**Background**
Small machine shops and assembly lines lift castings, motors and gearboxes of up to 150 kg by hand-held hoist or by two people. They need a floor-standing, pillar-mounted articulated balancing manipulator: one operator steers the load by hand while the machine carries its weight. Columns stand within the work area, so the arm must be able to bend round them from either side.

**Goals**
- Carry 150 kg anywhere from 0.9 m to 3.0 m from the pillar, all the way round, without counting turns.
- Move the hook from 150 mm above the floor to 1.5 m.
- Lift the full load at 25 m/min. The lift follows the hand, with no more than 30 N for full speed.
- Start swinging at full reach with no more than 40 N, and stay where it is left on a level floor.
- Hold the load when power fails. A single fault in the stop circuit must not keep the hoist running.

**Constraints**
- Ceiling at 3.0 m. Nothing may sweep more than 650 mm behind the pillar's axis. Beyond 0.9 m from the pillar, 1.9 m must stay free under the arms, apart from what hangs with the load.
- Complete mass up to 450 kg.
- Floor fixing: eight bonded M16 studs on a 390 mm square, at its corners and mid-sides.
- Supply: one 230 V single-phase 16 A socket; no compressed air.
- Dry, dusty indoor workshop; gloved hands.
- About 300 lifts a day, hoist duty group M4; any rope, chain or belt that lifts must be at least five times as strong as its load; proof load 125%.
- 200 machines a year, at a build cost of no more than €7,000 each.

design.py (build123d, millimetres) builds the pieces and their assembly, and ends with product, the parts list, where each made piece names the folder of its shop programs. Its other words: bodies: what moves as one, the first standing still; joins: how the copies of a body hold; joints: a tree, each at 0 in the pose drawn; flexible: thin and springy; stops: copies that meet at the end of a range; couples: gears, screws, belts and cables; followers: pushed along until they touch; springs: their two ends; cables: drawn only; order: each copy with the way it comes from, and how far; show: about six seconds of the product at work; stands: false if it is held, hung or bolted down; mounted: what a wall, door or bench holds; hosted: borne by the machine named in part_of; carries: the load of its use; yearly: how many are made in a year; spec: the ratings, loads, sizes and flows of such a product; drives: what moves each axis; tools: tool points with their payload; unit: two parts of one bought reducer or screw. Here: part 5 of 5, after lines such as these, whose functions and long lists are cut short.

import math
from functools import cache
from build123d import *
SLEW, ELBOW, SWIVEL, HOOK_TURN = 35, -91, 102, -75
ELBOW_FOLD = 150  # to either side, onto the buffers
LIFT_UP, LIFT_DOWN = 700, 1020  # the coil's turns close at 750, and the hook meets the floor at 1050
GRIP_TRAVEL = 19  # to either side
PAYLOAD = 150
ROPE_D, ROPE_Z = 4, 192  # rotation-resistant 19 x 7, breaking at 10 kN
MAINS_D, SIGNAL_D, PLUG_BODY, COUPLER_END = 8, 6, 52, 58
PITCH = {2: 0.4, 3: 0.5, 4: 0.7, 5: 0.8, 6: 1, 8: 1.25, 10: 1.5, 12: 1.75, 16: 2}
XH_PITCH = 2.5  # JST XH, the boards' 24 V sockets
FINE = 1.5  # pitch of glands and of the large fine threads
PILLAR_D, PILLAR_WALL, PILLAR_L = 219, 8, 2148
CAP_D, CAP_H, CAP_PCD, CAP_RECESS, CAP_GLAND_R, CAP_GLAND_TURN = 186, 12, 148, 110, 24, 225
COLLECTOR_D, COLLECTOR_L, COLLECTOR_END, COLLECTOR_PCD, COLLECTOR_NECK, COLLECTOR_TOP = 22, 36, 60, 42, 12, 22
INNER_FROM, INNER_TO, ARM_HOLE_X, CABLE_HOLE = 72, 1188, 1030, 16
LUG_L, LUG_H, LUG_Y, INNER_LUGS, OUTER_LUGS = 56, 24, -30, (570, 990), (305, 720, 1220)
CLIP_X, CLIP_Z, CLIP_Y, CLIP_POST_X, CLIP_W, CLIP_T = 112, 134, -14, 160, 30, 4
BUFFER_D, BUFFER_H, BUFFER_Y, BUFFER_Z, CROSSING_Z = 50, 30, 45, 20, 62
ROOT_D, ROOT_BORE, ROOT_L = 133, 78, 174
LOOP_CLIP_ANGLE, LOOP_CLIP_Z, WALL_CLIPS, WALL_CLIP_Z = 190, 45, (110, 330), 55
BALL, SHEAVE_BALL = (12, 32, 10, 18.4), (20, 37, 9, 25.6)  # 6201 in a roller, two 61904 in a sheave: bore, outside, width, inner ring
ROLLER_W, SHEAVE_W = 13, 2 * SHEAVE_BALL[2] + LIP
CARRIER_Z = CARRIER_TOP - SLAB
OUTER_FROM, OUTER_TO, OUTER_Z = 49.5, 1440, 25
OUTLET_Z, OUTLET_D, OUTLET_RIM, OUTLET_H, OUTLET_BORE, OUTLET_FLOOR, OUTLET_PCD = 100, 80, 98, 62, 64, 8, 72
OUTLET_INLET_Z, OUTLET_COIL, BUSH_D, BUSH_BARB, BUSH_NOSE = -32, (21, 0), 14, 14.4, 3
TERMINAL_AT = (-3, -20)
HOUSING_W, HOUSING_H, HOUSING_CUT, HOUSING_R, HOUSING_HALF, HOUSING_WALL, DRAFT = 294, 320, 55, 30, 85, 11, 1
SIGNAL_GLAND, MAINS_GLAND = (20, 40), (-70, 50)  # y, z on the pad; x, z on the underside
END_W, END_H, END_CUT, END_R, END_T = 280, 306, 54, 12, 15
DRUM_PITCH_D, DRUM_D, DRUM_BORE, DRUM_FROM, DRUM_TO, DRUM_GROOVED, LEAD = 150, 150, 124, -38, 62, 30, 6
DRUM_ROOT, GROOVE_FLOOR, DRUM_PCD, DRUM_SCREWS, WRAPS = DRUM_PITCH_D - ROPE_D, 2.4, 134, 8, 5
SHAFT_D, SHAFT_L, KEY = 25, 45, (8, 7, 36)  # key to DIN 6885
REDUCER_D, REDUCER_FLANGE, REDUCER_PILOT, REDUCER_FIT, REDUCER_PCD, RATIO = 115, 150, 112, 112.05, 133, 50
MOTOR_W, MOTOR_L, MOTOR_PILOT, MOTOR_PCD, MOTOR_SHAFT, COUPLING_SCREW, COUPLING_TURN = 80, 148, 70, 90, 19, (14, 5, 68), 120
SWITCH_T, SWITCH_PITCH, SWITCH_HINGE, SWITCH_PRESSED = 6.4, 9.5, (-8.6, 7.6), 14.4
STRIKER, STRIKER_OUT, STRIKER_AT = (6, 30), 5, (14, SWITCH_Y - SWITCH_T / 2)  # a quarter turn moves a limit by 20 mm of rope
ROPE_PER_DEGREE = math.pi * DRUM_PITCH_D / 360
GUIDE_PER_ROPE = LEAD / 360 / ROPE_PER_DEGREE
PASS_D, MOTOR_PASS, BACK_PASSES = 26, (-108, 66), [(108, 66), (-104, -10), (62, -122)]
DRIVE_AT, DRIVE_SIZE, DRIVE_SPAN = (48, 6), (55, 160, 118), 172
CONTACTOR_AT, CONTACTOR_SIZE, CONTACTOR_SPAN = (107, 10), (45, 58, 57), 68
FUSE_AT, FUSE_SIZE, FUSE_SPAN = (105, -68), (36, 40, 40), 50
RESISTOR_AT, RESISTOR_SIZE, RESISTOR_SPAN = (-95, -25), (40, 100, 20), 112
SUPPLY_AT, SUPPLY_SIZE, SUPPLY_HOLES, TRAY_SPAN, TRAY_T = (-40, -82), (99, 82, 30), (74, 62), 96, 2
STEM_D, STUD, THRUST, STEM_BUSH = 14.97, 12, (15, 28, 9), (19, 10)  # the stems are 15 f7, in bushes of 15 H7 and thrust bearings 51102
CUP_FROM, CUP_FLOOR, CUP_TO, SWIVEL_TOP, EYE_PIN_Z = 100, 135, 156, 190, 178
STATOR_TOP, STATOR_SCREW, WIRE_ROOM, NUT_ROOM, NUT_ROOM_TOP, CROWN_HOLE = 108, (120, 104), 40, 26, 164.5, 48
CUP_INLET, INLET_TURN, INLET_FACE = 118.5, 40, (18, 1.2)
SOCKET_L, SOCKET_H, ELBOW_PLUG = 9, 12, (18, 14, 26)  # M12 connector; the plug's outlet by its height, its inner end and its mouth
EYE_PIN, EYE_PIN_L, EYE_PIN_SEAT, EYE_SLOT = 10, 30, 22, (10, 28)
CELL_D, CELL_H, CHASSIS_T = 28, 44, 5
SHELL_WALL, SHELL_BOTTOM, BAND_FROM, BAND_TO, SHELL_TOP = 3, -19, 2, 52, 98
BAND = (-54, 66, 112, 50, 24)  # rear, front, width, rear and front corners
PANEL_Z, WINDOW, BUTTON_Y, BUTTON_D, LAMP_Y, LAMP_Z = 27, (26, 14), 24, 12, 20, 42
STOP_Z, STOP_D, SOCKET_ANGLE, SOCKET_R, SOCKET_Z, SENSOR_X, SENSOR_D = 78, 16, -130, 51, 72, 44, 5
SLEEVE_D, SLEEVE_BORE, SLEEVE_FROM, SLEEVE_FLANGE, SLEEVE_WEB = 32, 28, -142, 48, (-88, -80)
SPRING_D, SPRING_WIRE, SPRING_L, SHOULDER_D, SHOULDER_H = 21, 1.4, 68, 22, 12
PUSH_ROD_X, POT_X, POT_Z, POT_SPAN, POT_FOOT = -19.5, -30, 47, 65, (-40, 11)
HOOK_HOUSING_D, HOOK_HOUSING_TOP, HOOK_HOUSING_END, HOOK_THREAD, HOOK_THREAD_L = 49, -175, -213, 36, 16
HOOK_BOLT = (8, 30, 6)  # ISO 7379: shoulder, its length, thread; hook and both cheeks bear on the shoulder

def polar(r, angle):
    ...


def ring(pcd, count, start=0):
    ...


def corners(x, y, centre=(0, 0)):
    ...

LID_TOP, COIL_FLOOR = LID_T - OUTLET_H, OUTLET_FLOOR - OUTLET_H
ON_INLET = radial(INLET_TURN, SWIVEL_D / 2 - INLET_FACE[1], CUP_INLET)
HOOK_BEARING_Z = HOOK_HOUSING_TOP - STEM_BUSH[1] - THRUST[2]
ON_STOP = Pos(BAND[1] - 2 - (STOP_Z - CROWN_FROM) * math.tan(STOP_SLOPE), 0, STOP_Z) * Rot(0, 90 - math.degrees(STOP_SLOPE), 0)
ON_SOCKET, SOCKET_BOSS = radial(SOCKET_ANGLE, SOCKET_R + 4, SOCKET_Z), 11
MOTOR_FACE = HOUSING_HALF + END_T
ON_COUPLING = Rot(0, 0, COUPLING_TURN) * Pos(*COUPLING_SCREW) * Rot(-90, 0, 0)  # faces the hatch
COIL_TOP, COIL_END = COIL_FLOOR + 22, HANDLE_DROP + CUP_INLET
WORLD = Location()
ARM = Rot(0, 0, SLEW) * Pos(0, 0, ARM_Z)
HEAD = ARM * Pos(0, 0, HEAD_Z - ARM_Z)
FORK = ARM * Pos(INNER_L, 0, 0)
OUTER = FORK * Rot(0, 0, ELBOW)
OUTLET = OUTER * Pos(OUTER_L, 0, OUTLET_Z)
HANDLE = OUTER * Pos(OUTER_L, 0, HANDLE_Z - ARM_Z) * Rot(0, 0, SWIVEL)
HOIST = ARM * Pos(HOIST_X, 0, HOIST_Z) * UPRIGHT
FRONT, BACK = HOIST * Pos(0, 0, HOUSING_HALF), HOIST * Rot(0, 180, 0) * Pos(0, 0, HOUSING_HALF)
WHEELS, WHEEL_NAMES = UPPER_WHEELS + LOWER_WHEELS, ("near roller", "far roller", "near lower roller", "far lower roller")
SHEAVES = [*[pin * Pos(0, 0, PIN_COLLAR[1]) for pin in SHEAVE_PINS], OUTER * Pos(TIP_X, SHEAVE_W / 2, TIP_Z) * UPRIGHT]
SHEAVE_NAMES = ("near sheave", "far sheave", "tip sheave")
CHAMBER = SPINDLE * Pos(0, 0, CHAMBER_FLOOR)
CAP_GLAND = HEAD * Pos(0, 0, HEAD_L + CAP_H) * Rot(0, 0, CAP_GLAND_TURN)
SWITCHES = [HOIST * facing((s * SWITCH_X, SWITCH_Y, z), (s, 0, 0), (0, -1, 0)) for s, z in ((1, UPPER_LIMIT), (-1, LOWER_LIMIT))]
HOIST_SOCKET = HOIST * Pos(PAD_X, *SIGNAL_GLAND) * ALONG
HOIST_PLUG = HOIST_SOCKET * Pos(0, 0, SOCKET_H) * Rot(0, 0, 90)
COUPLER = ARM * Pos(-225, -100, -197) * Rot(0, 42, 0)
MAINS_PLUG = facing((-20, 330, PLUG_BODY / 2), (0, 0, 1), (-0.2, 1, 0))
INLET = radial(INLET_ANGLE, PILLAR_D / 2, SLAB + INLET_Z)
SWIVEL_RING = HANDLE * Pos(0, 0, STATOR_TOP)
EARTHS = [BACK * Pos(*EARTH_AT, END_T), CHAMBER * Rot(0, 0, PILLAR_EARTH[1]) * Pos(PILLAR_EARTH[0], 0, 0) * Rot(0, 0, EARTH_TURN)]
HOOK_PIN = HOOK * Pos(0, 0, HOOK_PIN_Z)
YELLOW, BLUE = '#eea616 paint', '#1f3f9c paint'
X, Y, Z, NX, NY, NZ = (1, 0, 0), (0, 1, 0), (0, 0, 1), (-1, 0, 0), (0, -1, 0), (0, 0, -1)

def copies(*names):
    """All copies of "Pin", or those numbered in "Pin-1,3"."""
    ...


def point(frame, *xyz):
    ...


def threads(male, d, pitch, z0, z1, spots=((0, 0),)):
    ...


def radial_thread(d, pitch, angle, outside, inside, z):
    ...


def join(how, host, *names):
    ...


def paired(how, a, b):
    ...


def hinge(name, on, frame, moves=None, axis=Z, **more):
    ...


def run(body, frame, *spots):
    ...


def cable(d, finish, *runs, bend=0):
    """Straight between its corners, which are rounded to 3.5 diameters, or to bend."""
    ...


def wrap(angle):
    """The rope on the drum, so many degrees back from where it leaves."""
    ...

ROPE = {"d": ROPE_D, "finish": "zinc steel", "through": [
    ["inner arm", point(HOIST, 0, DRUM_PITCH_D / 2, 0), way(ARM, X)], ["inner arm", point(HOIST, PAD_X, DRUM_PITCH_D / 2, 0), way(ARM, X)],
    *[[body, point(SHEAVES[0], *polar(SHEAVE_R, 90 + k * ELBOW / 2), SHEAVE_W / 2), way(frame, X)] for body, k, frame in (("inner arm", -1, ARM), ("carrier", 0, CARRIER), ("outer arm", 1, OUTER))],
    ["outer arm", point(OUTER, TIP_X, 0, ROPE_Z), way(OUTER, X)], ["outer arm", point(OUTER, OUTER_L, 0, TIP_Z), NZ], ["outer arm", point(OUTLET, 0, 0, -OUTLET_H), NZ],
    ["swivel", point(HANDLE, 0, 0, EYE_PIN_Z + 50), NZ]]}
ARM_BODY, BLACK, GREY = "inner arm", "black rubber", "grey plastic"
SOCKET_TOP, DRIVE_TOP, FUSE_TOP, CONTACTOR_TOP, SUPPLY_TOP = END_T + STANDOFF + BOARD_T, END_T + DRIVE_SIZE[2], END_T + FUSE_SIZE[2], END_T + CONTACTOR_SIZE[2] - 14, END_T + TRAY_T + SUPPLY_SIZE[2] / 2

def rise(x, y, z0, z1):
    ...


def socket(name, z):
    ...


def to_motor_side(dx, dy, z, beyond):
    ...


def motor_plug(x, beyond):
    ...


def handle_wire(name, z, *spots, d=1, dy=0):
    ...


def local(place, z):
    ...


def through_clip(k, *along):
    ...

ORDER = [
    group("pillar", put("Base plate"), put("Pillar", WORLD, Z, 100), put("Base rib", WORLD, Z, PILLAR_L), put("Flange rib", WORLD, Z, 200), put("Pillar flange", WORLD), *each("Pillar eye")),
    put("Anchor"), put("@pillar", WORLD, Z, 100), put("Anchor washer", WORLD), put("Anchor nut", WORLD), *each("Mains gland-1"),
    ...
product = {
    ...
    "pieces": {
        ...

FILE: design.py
        "Reducer case": {"bought": "planetary reducer 115, two stages, 50:1, 210 N m, with keyed 19 mm clamping hub", "material": "steel", "finish": "blackened steel", "threads": threads(False, 8, 1.25, HOUSING_HALF, HOUSING_HALF - 12, ring(REDUCER_PCD, 6)) + threads(False, 5, 0.8, MOTOR_FACE, MOTOR_FACE - 13, ring(MOTOR_PCD, 4, 45)), "grams": 5200},
        "Reducer input": {"bought": "planetary reducer 115, two stages, 50:1, 210 N m, with keyed 19 mm clamping hub", "material": "steel", "finish": "bright steel", "threads": [{"male": False, "d": 4, "pitch": 0.7, "from": point(ON_COUPLING, 0, 0, -6), "to": point(ON_COUPLING, 0, 0, -16)}], "grams": 600},
        "Coupling screw": {"bought": "ISO4762 M4x16"},
        "Reducer output": {"bought": "planetary reducer 115, two stages, 50:1, 210 N m, with keyed 19 mm clamping hub", "material": "steel", "finish": "bright steel", "threads": threads(False, 10, 1.5, DRUM_FROM - SHAFT_L, DRUM_FROM - SHAFT_L + 22), "grams": 1900},
        "Reducer screw": {"bought": "ISO4762 M8x25"},
        "Drum key": {"bought": "parallel key DIN 6885 A 8 x 7 x 36", "material": "steel C45", "finish": "bright steel", "grams": 15},
        "Drum": {"folder": "drum", "material": "steel C45", "finish": "blackened steel"},
        "Drum hub": {"folder": "drum_hub", "material": "steel C45", "finish": "blackened steel"},
        "Hub screw": {"bought": "ISO4762 M5x20"},
        "End washer": {"folder": "end_washer", "material": "alloy steel 42CrMo4", "finish": "blackened steel"},
        "End screw": {"bought": "ISO4762 M10x25"},
        "Drum bearing inner": {"bought": "ball bearing 61908-2RS, 40 x 62 x 12", "material": "bearing steel 100Cr6", "finish": "ground steel", "grams": 45},
        "Drum bearing outer": {"bought": "ball bearing 61908-2RS, 40 x 62 x 12", "material": "bearing steel 100Cr6", "finish": "ground steel", "grams": 70},
        "Rope clamp": {"folder": "rope_clamp", "material": "mild steel S235", "finish": "zinc steel"},
        "Clamp screw": {"bought": "ISO4762 M5x20"},
        "Upper guide": {"folder": "upper_guide", "material": "acetal (POM)", "finish": "white plastic"},
        "Lower guide": {"folder": "lower_guide", "material": "acetal (POM)", "finish": "white plastic"},
        "Guide pin": {"folder": "guide_pin", "material": "brass C360", "finish": "brass"},
        "Guide screw": {"bought": "ISO4762 M5x30"},
        "Limit screw": {"bought": "set screw ISO 4026 M6 x 30, with a nylon locking patch", "material": "steel", "finish": "blackened steel", "threads": threads(True, STRIKER[0], 1, 0, -STRIKER[1]), "grams": 5},
        "Guide rod": {"folder": "guide_rod", "material": "stainless steel 303", "finish": "stainless steel"},
        "Switch rail": {"folder": "switch_rail", "material": "steel DC01", "finish": "zinc steel"},
        "Rail screw": {"bought": "ISO4762 M4x12"},
        "Servo drive": {"bought": "servo drive 230 V 1 kW, 6 A rated, 18 A peak, RS-485, with two-channel safe torque off, over-travel inputs and a brake relay", "material": "aluminium", "finish": "dark grey plastic", "grams": 1200},
        "Contactor": {"bought": "mini contactor, 2 poles 230 V 16 A and a mirror contact, 24 V coil 3 W", "material": "pa6", "finish": "light grey plastic", "grams": 220},
        "Fuse terminal": {"bought": "mains terminal block L, N, PE, with fuse 250 V 10 A in the live pole", "material": "pa6", "finish": "grey plastic", "grams": 60},
        "Braking resistor": {"bought": "aluminium-housed braking resistor 50 ohm, 150 W on a plate, with thermal cut-out", "material": "aluminium", "finish": "aluminium", "grams": 190},
        "Unit screw": {"bought": "ISO4762 M4x12"},
        "Earth lug": {"bought": "bare crimp ring terminal M4, 1.5-2.5 mm2", "material": "copper", "finish": "tin", "grams": 0.8},
        "Earth washer": {"bought": "serrated lock washer DIN 6798 A M4", "material": "steel", "finish": "zinc steel", "grams": 0.2},
        "Earth screw": {"bought": "ISO4762 M4x12"},
        "Supply tray": {"folder": "supply_tray", "material": "steel DC01", "finish": "zinc steel"},
        "Power supply": {"bought": "enclosed power supply 24 V 50 W, 2.2 A, 99 x 82 x 30", "material": "aluminium", "finish": "aluminium", "threads": threads(False, 3, 0.5, 0, 3, corners(SUPPLY_HOLES[0] / 2, SUPPLY_HOLES[1] / 2)), "grams": 230},
        "Supply screw": {"bought": "ISO7045 M3x4"},
        "Control board": {"folder": "control_board", "material": "FR4", "finish": "green"},
        "Board spacer": {"bought": "nylon spacer sleeve 3.2 x 6 x 6", "material": "pa6", "finish": "white plastic", "grams": 0.2},
        "Board screw": {"bought": "ISO7045 M3x12"},
        "Rope eye": {"bought": "swaged eye terminal for 4 mm wire rope, 10 kN", "material": "stainless steel 316", "finish": "stainless steel", "grams": 45},
        "Eye screw": {"bought": "shoulder screw ISO 7379 10 x 30, M8", "material": "steel", "finish": "blackened steel", "threads": threads(True, 8, 1.25, -EYE_PIN_L, -EYE_PIN_L - 13), "grams": 32},
        "Swivel cap": {"folder": "swivel_cap", "material": "aluminium 7075-T6", "finish": "black anodised"},
        "Swivel cup": {"folder": "swivel_cup", "material": "aluminium 7075-T6", "finish": "black anodised"},
        "Swivel screw": {"bought": "ISO4762 M5x45"},
        "Coil clip": {"bought": "nylon P-clip 6 mm for M4", "material": "pa6", "finish": "black plastic", "grams": 1},
        "Coil clip screw": {"bought": "ISO7380 M4x10", "finish": "blackened steel"},
        "Stem bush": {"bought": "sintered bronze bush 15 x 19 x 10", "material": "sintered bronze", "finish": "bronze", "grams": 7},
        "Thrust seat": {"bought": "single-direction thrust bearing 51102", "material": "bearing steel 100Cr6", "finish": "ground steel", "grams": 8},
        "Thrust runner": {"bought": "single-direction thrust bearing 51102", "material": "bearing steel 100Cr6", "finish": "ground steel", "grams": 15},
        "Swivel stator": {"bought": "through-bore slip ring 15 x 44, 8 ways, 60 V 2 A", "material": "aluminium", "finish": "black plastic", "grams": 55},
        "Swivel rotor": {"bought": "through-bore slip ring 15 x 44, 8 ways, 60 V 2 A", "material": "aluminium", "finish": "black plastic", "threads": radial_thread(4, PITCH[4], 0, 12, STEM_D / 2, -30), "grams": 25},
        "Rotor screw": {"bought": "ISO4026 M4x4"},
        "Stator screw": {"bought": "ISO4026 M5x20"},
        "Swivel shaft": {"folder": "swivel_shaft", "material": "alloy steel 42CrMo4", "finish": "blackened steel"},
        "Load cell": {"bought": "inline load cell 5 kN, M12 both ends, 2 mV/V", "material": "stainless steel", "finish": "stainless steel", "threads": threads(False, STUD, 1.75, 0, 18) + threads(False, STUD, 1.75, CELL_H, CELL_H - 18), "grams": 160},
        "Main shaft": {"folder": "main_shaft", "material": "alloy steel 42CrMo4", "finish": "blackened steel", "threads": threads(True, STUD, 1.75, CHASSIS_T + 15, 3) + threads(True, STUD, 1.75, HOOK_HOUSING_END, HOOK_BEARING_Z - 2.5)},
        "Chassis": {"folder": "chassis", "material": "aluminium 6061-T6", "finish": "aluminium"},
        "Chassis screw": {"bought": "ISO4762 M3x30"},
        "Lower shell": {"folder": "lower_shell", "material": "PA12", "finish": BLUE},
        "Handle band": {"folder": "handle_band", "material": "PA12", "finish": "#26262b paint"},
        "Upper shell": {"folder": "upper_shell", "material": "PA12", "finish": BLUE},
        "Shell insert": {"bought": "INSERT M3x6"},
        "Shell screw": {"bought": "ISO4762 M3x60"},
        "Handle board": {"folder": "handle_board", "material": "FR4", "finish": "green"},
        "Pot bracket": {"folder": "pot_bracket", "material": "steel DC01", "finish": "zinc steel"},
        "Bracket screw": {"bought": "ISO7045 M3x6"},
        "Pot body": {"bought": "linear slide potentiometer 10k, 45 mm travel", "material": "zinc steel", "finish": "zinc steel", "threads": threads(False, 3, 0.5, 0, -1, [(POT_SPAN / 2, 0), (-POT_SPAN / 2, 0)]), "grams": 6.6},
        "Pot lever": {"bought": "linear slide potentiometer 10k, 45 mm travel", "material": "pom", "finish": "black plastic", "grams": 0.5},
        "Pot screw": {"bought": "ISO7045 M3x4"},
        "Stop body": {"bought": "mushroom stop button for a 16 mm hole, latching, 2 NC, 24 V 3 A", "material": "pa6", "finish": "black plastic", "threads": threads(True, STOP_D, 1, -0.5, -9.5), "grams": 10},
        "Stop head": {"bought": "mushroom stop button for a 16 mm hole, latching, 2 NC, 24 V 3 A", "material": "pa6", "finish": "red plastic", "grams": 6},
        "Stop nut": {"bought": "slotted round panel nut M16x1, 20 wide", "material": "pa6", "finish": "grey plastic", "threads": threads(False, STOP_D, 1, 0, 4), "grams": 1.5},
        "Panel button": {"bought": "panel push button 12 mm, 1 NO, 24 V", "material": "pa6", "finish": "black plastic", "threads": threads(True, BUTTON_D, 1, 0, -12), "grams": 5},
        "Panel nut": {"bought": "slotted round panel nut M12x1, 15 wide", "material": "brass", "finish": "brass", "threads": threads(False, BUTTON_D, 1, 0, 3), "grams": 1.5},
        "Fault lamp": {"bought": "LED 3", "finish": "red plastic"},
        "Float lamp": {"bought": "LED 3", "finish": "blue plastic"},
        "Display": {"bought": "OLED display module 0.96 inch, I2C, 5 V 0.1 W", "material": "glass", "finish": "#1d2a1d plastic", "grams": 4},
        "Hand sensor": {"bought": "diffuse photoelectric sensor, 5 mm barrel, 24 V, NPN", "material": "stainless steel", "finish": "stainless steel", "grams": 4},
        "Tool socket": {"bought": "M12 panel socket, 4 poles, 60 V 4 A", "material": "brass", "finish": "nickel", "threads": threads(True, 12, 1, 0, -15), "grams": 14},
        "Grip collar": {"folder": "grip_collar", "material": "aluminium 6061-T6", "finish": "black anodised"},
        "Grip sleeve": {"folder": "grip_sleeve", "material": "aluminium 6061-T6", "finish": "black anodised", "threads": threads(False, 4, 0.7, SHELL_BOTTOM, SHELL_BOTTOM - 5, [(PUSH_ROD_X, 0)])},
        "Sleeve bush": {"bought": "wrapped composite bush 15 x 17 x 8", "material": "mild steel strip with sintered bronze and PTFE lining", "finish": "tin-plated steel", "grams": 3},
        "Grip": {"folder": "grip", "material": "rubber NBR", "finish": "black rubber"},
        "Push rod": {"folder": "push_rod", "material": "brass C360", "finish": "brass", "threads": threads(True, 4, 0.7, SHELL_BOTTOM - 5, SHELL_BOTTOM - 1)},
        "Grip spring": {"folder": "grip_spring", "material": "spring steel", "finish": "bright steel"},
        "Hand guard": {"folder": "hand_guard", "material": "acetal (POM)", "finish": "black plastic"},
        "Guard clip": {"bought": "DIN6799 12"},
        "Hook housing": {"folder": "hook_housing", "material": "stainless steel 303", "finish": "stainless steel", "threads": threads(False, HOOK_THREAD, FINE, HOOK_HOUSING_END, HOOK_HOUSING_END + 16)},
        "Stem washer": {"bought": "ISO7089 M12", "finish": "zinc steel"},
        "Stem nut": {"bought": "ISO7040 M12", "finish": "zinc steel"},
        "Hook clevis": {"folder": "hook_clevis", "material": "alloy steel 42CrMo4", "finish": "zinc steel", "threads": threads(True, HOOK_THREAD, FINE, HOOK_HOUSING_END + 13, HOOK_HOUSING_END + 3)},
        "Hook": {"bought": "forged eye hook with safety latch, grade 80, 300 kg", "material": "steel", "finish": "#c0281e paint", "grams": 110},
        "Hook latch": {"bought": "forged eye hook with safety latch, grade 80, 300 kg", "material": "steel", "finish": "zinc steel", "grams": 1.5},
        "Hook bolt": {"bought": "shoulder screw ISO 7379 8 x 30, M6", "material": "steel", "finish": "blackened steel", "threads": threads(True, 6, 1, -HOOK_BOLT[1], -HOOK_BOLT[1] - 11), "grams": 19},
        "Hook washer": {"bought": "ISO7089 M6", "finish": "zinc steel"},
        "Hook nut": {"bought": "ISO7040 M6"},
    },
    "bodies": {
        "pillar": copies("Base plate", "Pillar", "Base rib", "Pillar flange", "Flange rib", "Pillar eye", "Anchor", "Anchor washer", "Anchor nut", "Spindle flange", "Spindle", "Flange washer",
            "Flange bolt", "Slew cone", "Slew nut", "Locking screw-1", "Collector stator", "Collector screw", "Mains gland-1,3", "Mains plug", "Earth lug-2", "Earth washer-2", "Earth screw-2"),
        "inner arm": copies("Slew cup", "Slew seal", "Top seal", "Track seal", "Key plug", "Collector rotor", "Head", "Head cap", "Cap screw", "Drive pin", "Cap gland",
            "Friction plug-1", "Plug washer-1", "Disc spring-1,2,3,4,5,6,7,8", "Friction screw-1", "Friction nut-1",
            "Inner arm", "Arm gusset", "Hoist bracket", "Bracket gusset", "Hoist plate", "Side plate", "Tie spacer", "Cross bolt", "Head washer", "Nut washer", "Cross nut",
            "Strut", "Foot plate", "Foot ear", "Foot screw", "Eccentric bush", "Roller screw", "Roller washer", "Roller nut", "Wheel bearing inner", "Bearing spacer",
            "Cable lug-1,2", "Clip post", "Cable clip", "Clip screw", "Clip nut", "Cable grommet", "Signal gland-1", "Back plate", "Upper fork plate", "Lower fork plate",
            "Fork rib", "Keel", "Rope hoop", "Buffer", "Elbow pin", "Pin screw", "Elbow ring", "Elbow shim", "Cone spacer", "Elbow cone", "Elbow nut", "Locking screw-2", "Post circlip",
            "Switch case", "Switch screw", "Switch spacer", "Hoist housing", "Hatch", "Hatch screw", "Hoist bolt", "Hoist washer", "Mains gland-2", "Signal socket-1", "Signal plug-1", "Mains coupler",
            "Motor plate", "Bearing plate", "Plate dowel", "Plate screw", "Hoist cover", "Cover screw", "Motor stator", "Motor screw", "Reducer case", "Reducer screw",
            "Drum bearing outer", "Guide rod", "Switch rail", "Rail screw", "Servo drive", "Contactor", "Fuse terminal", "Braking resistor", "Unit screw", "Earth lug-1",
            "Earth washer-1", "Earth screw-1", "Supply tray", "Power supply", "Supply screw", "Control board", "Board spacer-1,2,3,4", "Board screw-1,2,3,4"),
        "outer arm": copies("Friction plug-2", "Plug washer-2", "Disc spring-9,10,11,12,13,14,15,16", "Friction screw-2", "Friction nut-2", "Cable lug-3,4,5", "Loop clip", "Loop clip screw",
            "Elbow cup", "Elbow seal", "Spacer seal", "Elbow root", "Outer arm", "Outer gusset", "Arm end plate", "Tip cheek", "Outlet plate", "Tip front plate", "Rope keeper",
            "Tip pin", "Tip spacer", "Sheave bearing inner-5,6", "Sheave circlip-3", "Rope outlet", "Rim screw", "Outlet lid", "Rope bush", "Outlet screw", "Terminal strip",
            "Outlet pan screw", "Signal gland-2,3"),
        **{name: copies(f"Brace roller-{k}", f"Wheel bearing outer-{k}") for k, name in enumerate(WHEEL_NAMES, 1)},
        "carrier": copies("Sheave carrier", "Post bush", "Sheave pin", "Sheave bearing inner-1,2,3,4", "Sheave circlip-1,2"),
        "near sheave": copies("Sheave bearing outer-1,2", "Elbow sheave-1"),
        "far sheave": copies("Sheave bearing outer-3,4", "Elbow sheave-2"),
        "tip sheave": copies("Sheave bearing outer-5,6", "Tip sheave"),
        "upper lever": copies("Switch lever-1"),
        "lower lever": copies("Switch lever-2"),
        "swivel": copies("Coiled cable", "Rope eye", "Eye screw", "Swivel cap", "Swivel cup", "Swivel screw", "Coil clip", "Coil clip screw", "Stem bush-1", "Thrust seat-1", "Swivel stator",
            "Stator screw", "Signal socket-2", "Signal plug-2"),
        "motor rotor": copies("Motor rotor", "Reducer input", "Coupling screw"),
        "drum": copies("Reducer output", "Drum key", "Drum", "Drum hub", "Hub screw", "End washer", "End screw", "Drum bearing inner", "Rope clamp", "Clamp screw"),
        "rope guide": copies("Upper guide", "Lower guide", "Guide pin", "Guide screw", "Limit screw"),
        "handle": copies("Board spacer-5,6,7,8", "Board screw-5,6,7,8", "Thrust runner", "Swivel rotor", "Rotor screw", "Swivel shaft", "Load cell", "Main shaft", "Chassis", "Chassis screw",
            "Lower shell", "Handle band", "Upper shell", "Shell insert", "Shell screw", "Handle board", "Pot bracket", "Bracket screw", "Pot body", "Pot screw", "Stop body",
            "Stop nut", "Panel button", "Panel nut", "Fault lamp", "Float lamp", "Display", "Hand sensor", "Tool socket", "Grip collar", "Grip spring", "Hand guard", "Guard clip",
            "Stem washer", "Stem nut"),
        "hook": copies("Stem bush-2", "Thrust seat-2", "Hook housing", "Hook clevis", "Hook bolt", "Hook washer", "Hook nut"),
        "grip": copies("Pot lever", "Grip sleeve", "Sleeve bush", "Grip", "Push rod"),
        "stop button": copies("Stop head"),
        "hook eye": copies("Hook", "Hook latch"),
    },
    "joins": [  # all welds are MAG: fillets, but for the spindle's, which is a K weld right through its flange
        *join("weld", "Base plate", "Pillar", "Base rib"), *join("weld", "Pillar", "Base rib", "Pillar flange", "Flange rib", "Pillar eye"), *join("weld", "Pillar flange", "Flange rib"), *join("weld", "Spindle flange", "Spindle"),
        *join("weld", "Head", "Inner arm", "Arm gusset", "Hoist bracket", "Bracket gusset"), *join("weld", "Hoist bracket", "Hoist plate", "Bracket gusset"),
        *join("weld", "Inner arm", "Arm gusset", "Side plate", "Back plate", "Upper fork plate", "Lower fork plate", "Fork rib", "Cable lug-1,2", "Clip post"),
        *join("weld", "Upper fork plate", "Back plate", "Fork rib", "Rope hoop"), *join("weld", "Lower fork plate", "Back plate", "Fork rib", "Keel"), *join("weld", "Foot plate", "Strut", "Foot ear"),
        *join("weld", "Elbow root", "Outer arm", "Outer gusset"), *join("weld", "Outer arm", "Outer gusset", "Arm end plate", "Tip cheek", "Cable lug-3,4,5"),
        *join("weld", "Tip cheek-1", "Outlet plate", "Tip front plate", "Rope keeper"), *join("weld", "Tip cheek-2", "Outlet plate", "Tip front plate", "Rope keeper"),
        *join("press", "Head", "Slew cup", "Slew seal", "Top seal", "Track seal"), *join("press", "Spindle", "Slew cone"), *join("press", "Head cap", "Drive pin"),
        *join("press", "Elbow root", "Elbow cup", "Elbow seal", "Spacer seal"), *join("press", "Sheave carrier", "Post bush", "Sheave pin"), *paired("press", "Brace roller", "Wheel bearing outer"),
        *join("press", "Elbow sheave-1", "Sheave bearing outer-1,2"), *join("press", "Elbow sheave-2", "Sheave bearing outer-3,4"), *join("press", "Tip sheave", "Sheave bearing outer-5,6"),
        *join("snap", "Inner arm", "Cable grommet"), *join("snap", "Outlet lid", "Rope bush"), *join("snap", "Elbow pin", "Post circlip"),
        *paired("snap", "Sheave circlip-1,2", "Sheave pin"), *join("snap", "Tip pin", "Sheave circlip-3"), *join("press", "Tip cheek-1", "Tip pin"),
        *join("press", "Hoist housing", "Plate dowel"), *join("press", "Drum hub", "Drum bearing inner"), *join("press", "Upper guide", "Guide pin"),
        *join("clamp", "Motor rotor", "Reducer input"),
        *join("press", "Swivel cup", "Stem bush-1"), *join("press", "Hook housing", "Stem bush-2"), *join("press", "Grip sleeve", "Sleeve bush"),
        *join("press", "Upper shell", "Shell insert"),  # melted in
        # Thread-locking compound; the other screws without a lock nut take a lighter grade
        *join("glue", "Load cell", "Swivel shaft", "Main shaft"), *join("glue", "Hook housing", "Hook clevis"), *join("glue", "Grip sleeve", "Push rod"), *join("glue", "Swivel cap", "Eye screw"),
        *join("glue", "Reducer output", "End screw"),
        *join("glue", "Grip sleeve", "Grip"), *join("glue", "Handle band", "Display", "Fault lamp", "Float lamp"), *join("glue", "Lower shell", "Hand sensor"), *join("snap", "Main shaft", "Guard clip"),
    ],
    "joints": [
        hinge("slew", "pillar", ARM, "inner arm", holds_by=copies("Friction plug-1", "Spindle")),
        hinge("elbow", "inner arm", FORK, "outer arm", range=[-ELBOW_FOLD - ELBOW, ELBOW_FOLD - ELBOW], holds_by=copies("Friction plug-2", "Cone spacer")),
        hinge("drum", "inner arm", HOIST, axis=NZ, range=[-LIFT_UP / ROPE_PER_DEGREE, LIFT_DOWN / ROPE_PER_DEGREE]),
        hinge("motor rotor", "inner arm", HOIST, axis=NZ),
        {**hinge("rope guide", "inner arm", HOIST), "type": "slide", "range": [-LIFT_UP * GUIDE_PER_ROPE, LIFT_DOWN * GUIDE_PER_ROPE]},
        *[hinge(name, "inner arm", s * Pos(*SWITCH_HINGE, SWITCH_T / 2), axis=NZ, range=[0, 10.5]) for name, s in zip(("upper lever", "lower lever"), SWITCHES)],
        {"name": "lift", "type": "cord", "on": "outer arm", "moves": "swivel", "at": point(OUTLET, 0, 0, -OUTLET_H), "axis": NZ, "range": [-LIFT_UP, LIFT_DOWN]},
        hinge("handle", "swivel", HANDLE * Pos(0, 0, CUP_FLOOR)),
        {**hinge("grip", "handle", HANDLE * Pos(0, 0, SLEEVE_WEB[0])), "type": "slide", "range": [-GRIP_TRAVEL, GRIP_TRAVEL]},
        {**hinge("stop button", "handle", HANDLE * ON_STOP, axis=NZ), "type": "slide", "range": [0, 4]},
        hinge("hook", "handle", HANDLE * Pos(0, 0, HOOK_BEARING_Z)),
        hinge("hook eye", "hook", HOOK_PIN, axis=Y, slack=True),
        *[hinge(name, "inner arm", wheel * Pos(0, 0, BALL[2] / 2)) for name, wheel in zip(WHEEL_NAMES, WHEELS)],
        hinge("carrier", "inner arm", FORK * Pos(0, 0, CARRIER_Z)),
        *[hinge(name, on, sheave * Pos(0, 0, SHEAVE_W / 2)) for name, on, sheave in zip(SHEAVE_NAMES, ("carrier", "carrier", "outer arm"), SHEAVES)],
    ],
    "stops": [
        {"joint": "elbow", "at": -ELBOW_FOLD - ELBOW, "between": copies("Outer arm", "Buffer-1")}, {"joint": "elbow", "at": ELBOW_FOLD - ELBOW, "between": copies("Outer arm", "Buffer-2")},
        {"joint": "grip", "at": -GRIP_TRAVEL, "between": copies("Grip sleeve", "Hand guard")}, {"joint": "grip", "at": GRIP_TRAVEL, "between": copies("Grip sleeve", "Chassis")},
    ],
    "couples": [
        {"follows": "motor rotor", "drive": "drum", "ratio": RATIO, "between": copies("Reducer input", "Reducer output"), "unit": True},
        {"follows": "lift", "drive": "drum", "ratio": ROPE_PER_DEGREE, "drum": "Drum-1"},
        {"follows": "carrier", "drive": "elbow", "ratio": 0.5, "cable": True},  # the rope runs through and swings it to the middle; it is not tied to it
        {"follows": "rope guide", "drive": "drum", "ratio": LEAD / 360, "between": copies("Guide pin", "Drum")},
    ],
    "followers": [{"joint": name, "between": copies(f"Switch lever-{k}", f"Limit screw-{k}"), "toward": -1} for k, name in ((1, "upper lever"), (2, "lower lever"))],
    # 3.2 N m, 9.5 at peak, x 50 x 0.94; the drive limits the peak to the reducer's 300 N m
    "drives": [{"joint": "drum", "by": copies("Motor stator", "Motor rotor"), "rated": 150, "peak": 300, "speed": 360, "brake": True}],
    "tools": [{"on": "Hook-1", "at": point(HOOK_PIN, 0, 0, -52), "payload_kg": PAYLOAD}],
    "carries": [{"on": ["Hook-1"], "newtons": round(9.81 * PAYLOAD)}],
    "springs": [
        {"copy": "Grip spring-1", "from": ["handle", point(HANDLE, 0, 0, SLEEVE_WEB[0] - SPRING_L)], "to": ["grip", point(HANDLE, 0, 0, SLEEVE_WEB[0])]},
        {"copy": "Grip spring-2", "from": ["grip", point(HANDLE, 0, 0, SLEEVE_WEB[1])], "to": ["handle", point(HANDLE, 0, 0, SLEEVE_WEB[1] + SPRING_L)]},
        {"copy": "Coiled cable-1", "from": ["outer arm", point(OUTLET, 0, 0, -OUTLET_H)], "to": ["swivel", point(OUTLET, 0, 0, COIL_END)]},  # a cable that stretches like a spring
    ],
    # Rails
    #   230 V 1-phase, 6 A (15 A at peak): cord 3G1.5 > slip ring > inline connector > fuse terminal > power supply, and > contactor > servo drive
    #   24 V 2.2 A from the power supply: control board, brake (0.5 A), contactor coil (0.13 A), two relays (0.04 A), handle (0.1 A)
    #   5 V 0.1 A from a regulator on each board: controllers, RS-485, load cell, potentiometer, display
    # Loads and inputs
    #   motor: servo drive, cable 4G1; encoder: servo drive, encoder cable; braking resistor: servo drive, 2 x 1
    #   stop button: one NC contact passes 24 V to relay K1, the other 0 V to relay K2, so that a short between the two cores blows the fuse;
    #     their force-guided contacts in series give RUN, and the controller checks their NC contacts and the contactor's mirror contact before each start
    #   RUN: contactor coil (by a MOSFET), both safe torque off inputs of the drive, and the drive's brake relay
    #   brake: RUN > the drive's brake relay, which opens on any alarm or loss of torque > brake > MOSFET; a 23 V suppressor diode lets it close at once
    #   upper and lower limit: NC, to the control board and to the drive's over-travel inputs; the encoder's limits lie 25 mm before them
    #   slack rope and overload are read from the load cell
    #   load cell, potentiometer, hand sensor, buttons, lamps, display, tool socket: handle board,
    #   reached by M12 plug > signal cable > terminal strip > coiled cable > M12 plug > slip ring
    # Plugs on the handle board: JST XH for 24 V and JST PH for 5 V, no two of a series with the same number of pins
    # Earth: the cord's green core has a screw on the spindle and one on the bearing plate; the outer arm and the handle carry 24 V only
    # Heat: drive, supply, motor and resistor sit on the two aluminium plates, which pass about 100 W to housing and arm
    # For dry rooms: the covers keep out fingers and dust, not water
    "cables": [
        ROPE,
        {"d": ROPE_D, "finish": "zinc steel", "through": [wrap(a) for a in range(0, 360 * WRAPS + 301, 30)]},
        cable(MAINS_D, BLACK, run("pillar", MAINS_PLUG, (0, 0, -30), (0, 0, -70)), run("pillar", WORLD, (130, 250, 4), (240, 275, 4), (375, 190, 4), (345, 100, 4), (265, 110, 60)), run("pillar", INLET, (0, 0, 60), (0, 0, -PILLAR_D / 2)), run("pillar", CHAMBER, (0, 0, -COLLECTOR_END)), bend=45),
        cable(MAINS_D, BLACK, run(ARM_BODY, CHAMBER, (0, 0, COLLECTOR_TOP)), run(ARM_BODY, CAP_GLAND, (0, 0, CAP_GLAND_R + 3.5), (110, 0, CAP_GLAND_R + 3.5)),
              run(ARM_BODY, HEAD, (-112, -100, 200), (-135, -100, 100)), run(ARM_BODY, COUPLER, (0, 0, 85), (0, 0, COUPLER_END)), bend=CAP_GLAND_R),
        cable(MAINS_D, BLACK, run(ARM_BODY, COUPLER, (0, 0, -COUPLER_END), (0, 0, -95)), run(ARM_BODY, ARM, (-360, -85, -262)),
              run(ARM_BODY, HOIST, (MAINS_GLAND[0] - 4, -305, MAINS_GLAND[1] + 10), (MAINS_GLAND[0], -215, MAINS_GLAND[1]), (MAINS_GLAND[0], BACK_PASSES[2][1], MAINS_GLAND[1])),
              rise(*BACK_PASSES[2], -20, FUSE_TOP + 32), rise(FUSE_AT[0], FUSE_AT[1] - 10, FUSE_TOP + 32, FUSE_TOP), bend=28),
        cable(5, GREY, rise(FUSE_AT[0] + 8, FUSE_AT[1] + 8, FUSE_TOP, FUSE_TOP + 36), rise(CONTACTOR_AT[0] + 6, CONTACTOR_AT[1] - 27, FUSE_TOP + 36, CONTACTOR_TOP)),
        cable(5, GREY, rise(CONTACTOR_AT[0] - 8, CONTACTOR_AT[1] + 25, CONTACTOR_TOP, DRIVE_TOP + 19), rise(DRIVE_AT[0] + 12, DRIVE_AT[1] - 40, DRIVE_TOP + 19, DRIVE_TOP)),
        cable(4, GREY, rise(FUSE_AT[0] - 10, FUSE_AT[1] - 2, FUSE_TOP, FUSE_TOP + 50), run(ARM_BODY, BACK, (70, -105, FUSE_TOP + 50)), rise(SUPPLY_AT[0] - 42, SUPPLY_AT[1] - 20, FUSE_TOP + 50, SUPPLY_TOP)),

        cable(2.5, "green plastic", rise(FUSE_AT[0] + 12, FUSE_AT[1] - 14, FUSE_TOP, FUSE_TOP + 12), run(ARM_BODY, EARTHS[0], (40, 0, FUSE_TOP + 12 - END_T), (40, 0, 2), (12, 0, 2))),
        cable(2.5, "green plastic", run("pillar", EARTHS[1], (12, 0, 2), (19.5, 0, 2), (19.5, 0, -50)), run("pillar", CHAMBER, (*polar(COLLECTOR_D / 2 - 3, 211), -50))),
        cable(3, GREY, rise(SUPPLY_AT[0] - 42, SUPPLY_AT[1] + 20, SUPPLY_TOP, 55), socket("supply", 55)[::-1]),
        cable(3, GREY, socket("contactor", 90), run(ARM_BODY, BACK, (-2, 122, 90), (88, 122, 90)), rise(CONTACTOR_AT[0] - 18, CONTACTOR_AT[1] + 26, 90, CONTACTOR_TOP)),
        cable(4, GREY, socket("drive", DRIVE_TOP - 20), run(ARM_BODY, BACK, (-20, 40, DRIVE_TOP + 16)), rise(DRIVE_AT[0] - 12, DRIVE_AT[1] - 40, DRIVE_TOP + 16, DRIVE_TOP)),
        cable(6, "orange plastic", rise(DRIVE_AT[0] + 12, DRIVE_AT[1] + 48, DRIVE_TOP, DRIVE_TOP + 20), to_motor_side(-4, 5, DRIVE_TOP + 20, 35), motor_plug(-13, 35)),
        cable(5, BLACK, rise(DRIVE_AT[0] - 12, DRIVE_AT[1] + 30, DRIVE_TOP, DRIVE_TOP + 19), to_motor_side(-5, -5, DRIVE_TOP + 19, 20), run(ARM_BODY, FRONT, (-50, 80, END_T + 20)), motor_plug(13, 20)),
        cable(4, GREY, rise(DRIVE_AT[0] + 12, DRIVE_AT[1] + 14, DRIVE_TOP, DRIVE_TOP + 13), to_motor_side(4, -6, DRIVE_TOP + 13, 40), run(ARM_BODY, FRONT, (RESISTOR_AT[0], RESISTOR_AT[1] + 35, END_T + 40), (RESISTOR_AT[0], RESISTOR_AT[1] + 35, END_T + RESISTOR_SIZE[2]))),
        cable(3, GREY, socket("brake", 70), run(ARM_BODY, BACK, (20, 115, 70), (90, 115, 70)), to_motor_side(5, 4, 70, 52), motor_plug(-19, 52)),
        *[cable(4, GREY, socket("limits", z), rise(BACK_PASSES[1][0] + 6, BACK_PASSES[1][1] + dy, z, dy - 16), run(ARM_BODY, HOIST, *along), run(ARM_BODY, switch, (0.8, -26, SWITCH_T / 2), (0.8, -9, SWITCH_T / 2)))
          for z, dy, switch, along in ((50, 5, SWITCHES[0], [(72, 118, -71)]), (58, -5, SWITCHES[1], [(76, 112, -62), (76, 112, 40), (60, 88, 66), (0, 88, 66)]))],
        cable(SIGNAL_D, BLACK, socket("handle", 70), rise(BACK_PASSES[1][0] - 6, BACK_PASSES[1][1], 70, -40), run(ARM_BODY, HOIST_SOCKET, (0, 0, -41), (0, 0, -SOCKET_L))),
        cable(SIGNAL_D, BLACK, run(ARM_BODY, HOIST_PLUG, (ELBOW_PLUG[1], 0, ELBOW_PLUG[0]), (70, 0, ELBOW_PLUG[0])),
              run(ARM_BODY, ARM, (-178, -80, 204), (-178, -76, 110), (-125, -42, 100), (-95, CLIP_Y - 13, 126), (60, CLIP_Y - 13, 126), (90, CLIP_Y - 13, CLIP_Z + 4.6), (180, CLIP_Y - 13, CLIP_Z + 4.6),
                  (225, -20, 94), (930, -20, 94), (980, -8, 122), (ARM_HOLE_X, 0, 122), (ARM_HOLE_X, 0, CROSSING_Z), (INNER_TO + 70, 0, CROSSING_Z)),
              run("carrier", FORK, (-10, 95, 15)), run("outer arm", OUTER, (-92, 38, -40)), through_clip(0, 85, -27),  # a loop of 390 mm, which winds round the root as the elbow folds
              run("outer arm", OUTER, *[(*polar(ROOT_D / 2 + 7, angle), LOOP_CLIP_Z + 27) for angle in (150, 120, 90, 65)]), through_clip(1, -30), through_clip(2, 50),
              run("outer arm", OUTER, (440, 55, 94), (500, 30, 92), (640, LUG_Y + 3.5, 88.5), (OUTER_TO - 120, LUG_Y + 3.5, 88.5), (OUTER_TO - 30, 0, 88.5), (OUTER_TO + 8, 0, 88.5)),
              run("outer arm", OUTLET, (-82, 0, OUTLET_INLET_Z), (-OUTLET_BORE / 2 + 2, 0, OUTLET_INLET_Z))),
        cable(4, GREY, run("outer arm", OUTLET, (-OUTLET_BORE / 2 + 2, 0, OUTLET_INLET_Z), (-20, 0, OUTLET_INLET_Z), (-12, -8, -14), (-13, TERMINAL_AT[1], -14), (-13, TERMINAL_AT[1], COIL_FLOOR + 12))),
        cable(4, GREY, run("outer arm", OUTLET, (*OUTLET_COIL, COIL_TOP), (*OUTLET_COIL, -12), (8, TERMINAL_AT[1], -12), (8, TERMINAL_AT[1], COIL_FLOOR + 12))),
        cable(4, GREY, run("swivel", HANDLE * ON_INLET, (0, 0, -SOCKET_L), (0, 0, -18)), run("swivel", SWIVEL_RING, (*polar(16, INLET_TURN), 0))),
        handle_wire("swivel", 56, (0, 10, 56), (0, 10, STATOR_TOP - 36), d=4),
        handle_wire("cell", 27, (*polar(CELL_D / 2, -74), 27), d=4),
        *[handle_wire("pot", 24 + k, (-44, 16, 24 + k), (-44, 6, POT_Z - pin), (POT_X - 10, 0, POT_Z - pin), dy=2 * k) for k, pin in ((-1, 29), (0, 25), (1, -28.5))],
        *[handle_wire("sensor", 23 + k, (30, -12 + k, 22), (51, -6 + k, 18), (51, -3 + k, 6), (SENSOR_X, k, 6), (SENSOR_X, k, SHELL_BOTTOM + 17), dy=XH_PITCH * k) for k in (-1, 0, 1)],
        *[handle_wire("stop", 40, local(ON_STOP * Pos(3 * j, 3 * k, 0), -40), local(ON_STOP * Pos(3 * j, 3 * k, 0), -32), d=1.5, dy=XH_PITCH * (j + k / 2)) for j in (1, -1) for k in (1, -1)],
        handle_wire("tool", 42, (0, -30, 60), local(ON_SOCKET, -24), local(ON_SOCKET, -15), d=4),
        *[handle_wire("panel", PANEL_Z, (BAND[1] - SHELL_WALL - 4, y, PANEL_Z), dy=y) for y in (-1.5, -0.5, 0.5, 1.5)],
        *[handle_wire("panel", PANEL_Z, (41, s * (BUTTON_Y + 2.5 * k), PANEL_Z), (BAND[1] - 17, s * (BUTTON_Y + 2.5 * k), PANEL_Z), dy=s * (3.5 - k / 2)) for s in (1, -1) for k in (1, -1)],
        *[handle_wire("panel", LAMP_Z + 1.25 * k, (50, s * LAMP_Y, LAMP_Z + 1.25 * k), (BAND[1] - SHELL_WALL - 4, s * LAMP_Y, LAMP_Z + 1.25 * k), dy=s * (6 - k)) for s in (1, -1) for k in (1, -1)],
    ],
    "order": ORDER,
    "show": [
        {"move": {"grip": -15, "drum": 420}, "seconds": 1.2},
        {"move": {"grip": 15, "drum": -450}, "seconds": 1.8},
        {"move": {"grip": 0, "slew": -75, "elbow": 160, "handle": 120}, "seconds": 2.2},
        {"move": {"grip": -15, "drum": 600, "hook": 90}, "seconds": 1.8},
        {"move": {"grip": 0, "drum": 0, "slew": 0, "elbow": 0, "handle": 0, "hook": 0}, "seconds": 2},
    ],
    "stands": False,
    "mounted": copies("Base plate", "Anchor"),  # the anchors go on 125 mm into the floor, where they are bonded
    "spec": {"grams": 390000, "volts": 230, "watts": 1300, "mates": [["Base plate-1", "holes 390"]]},
}
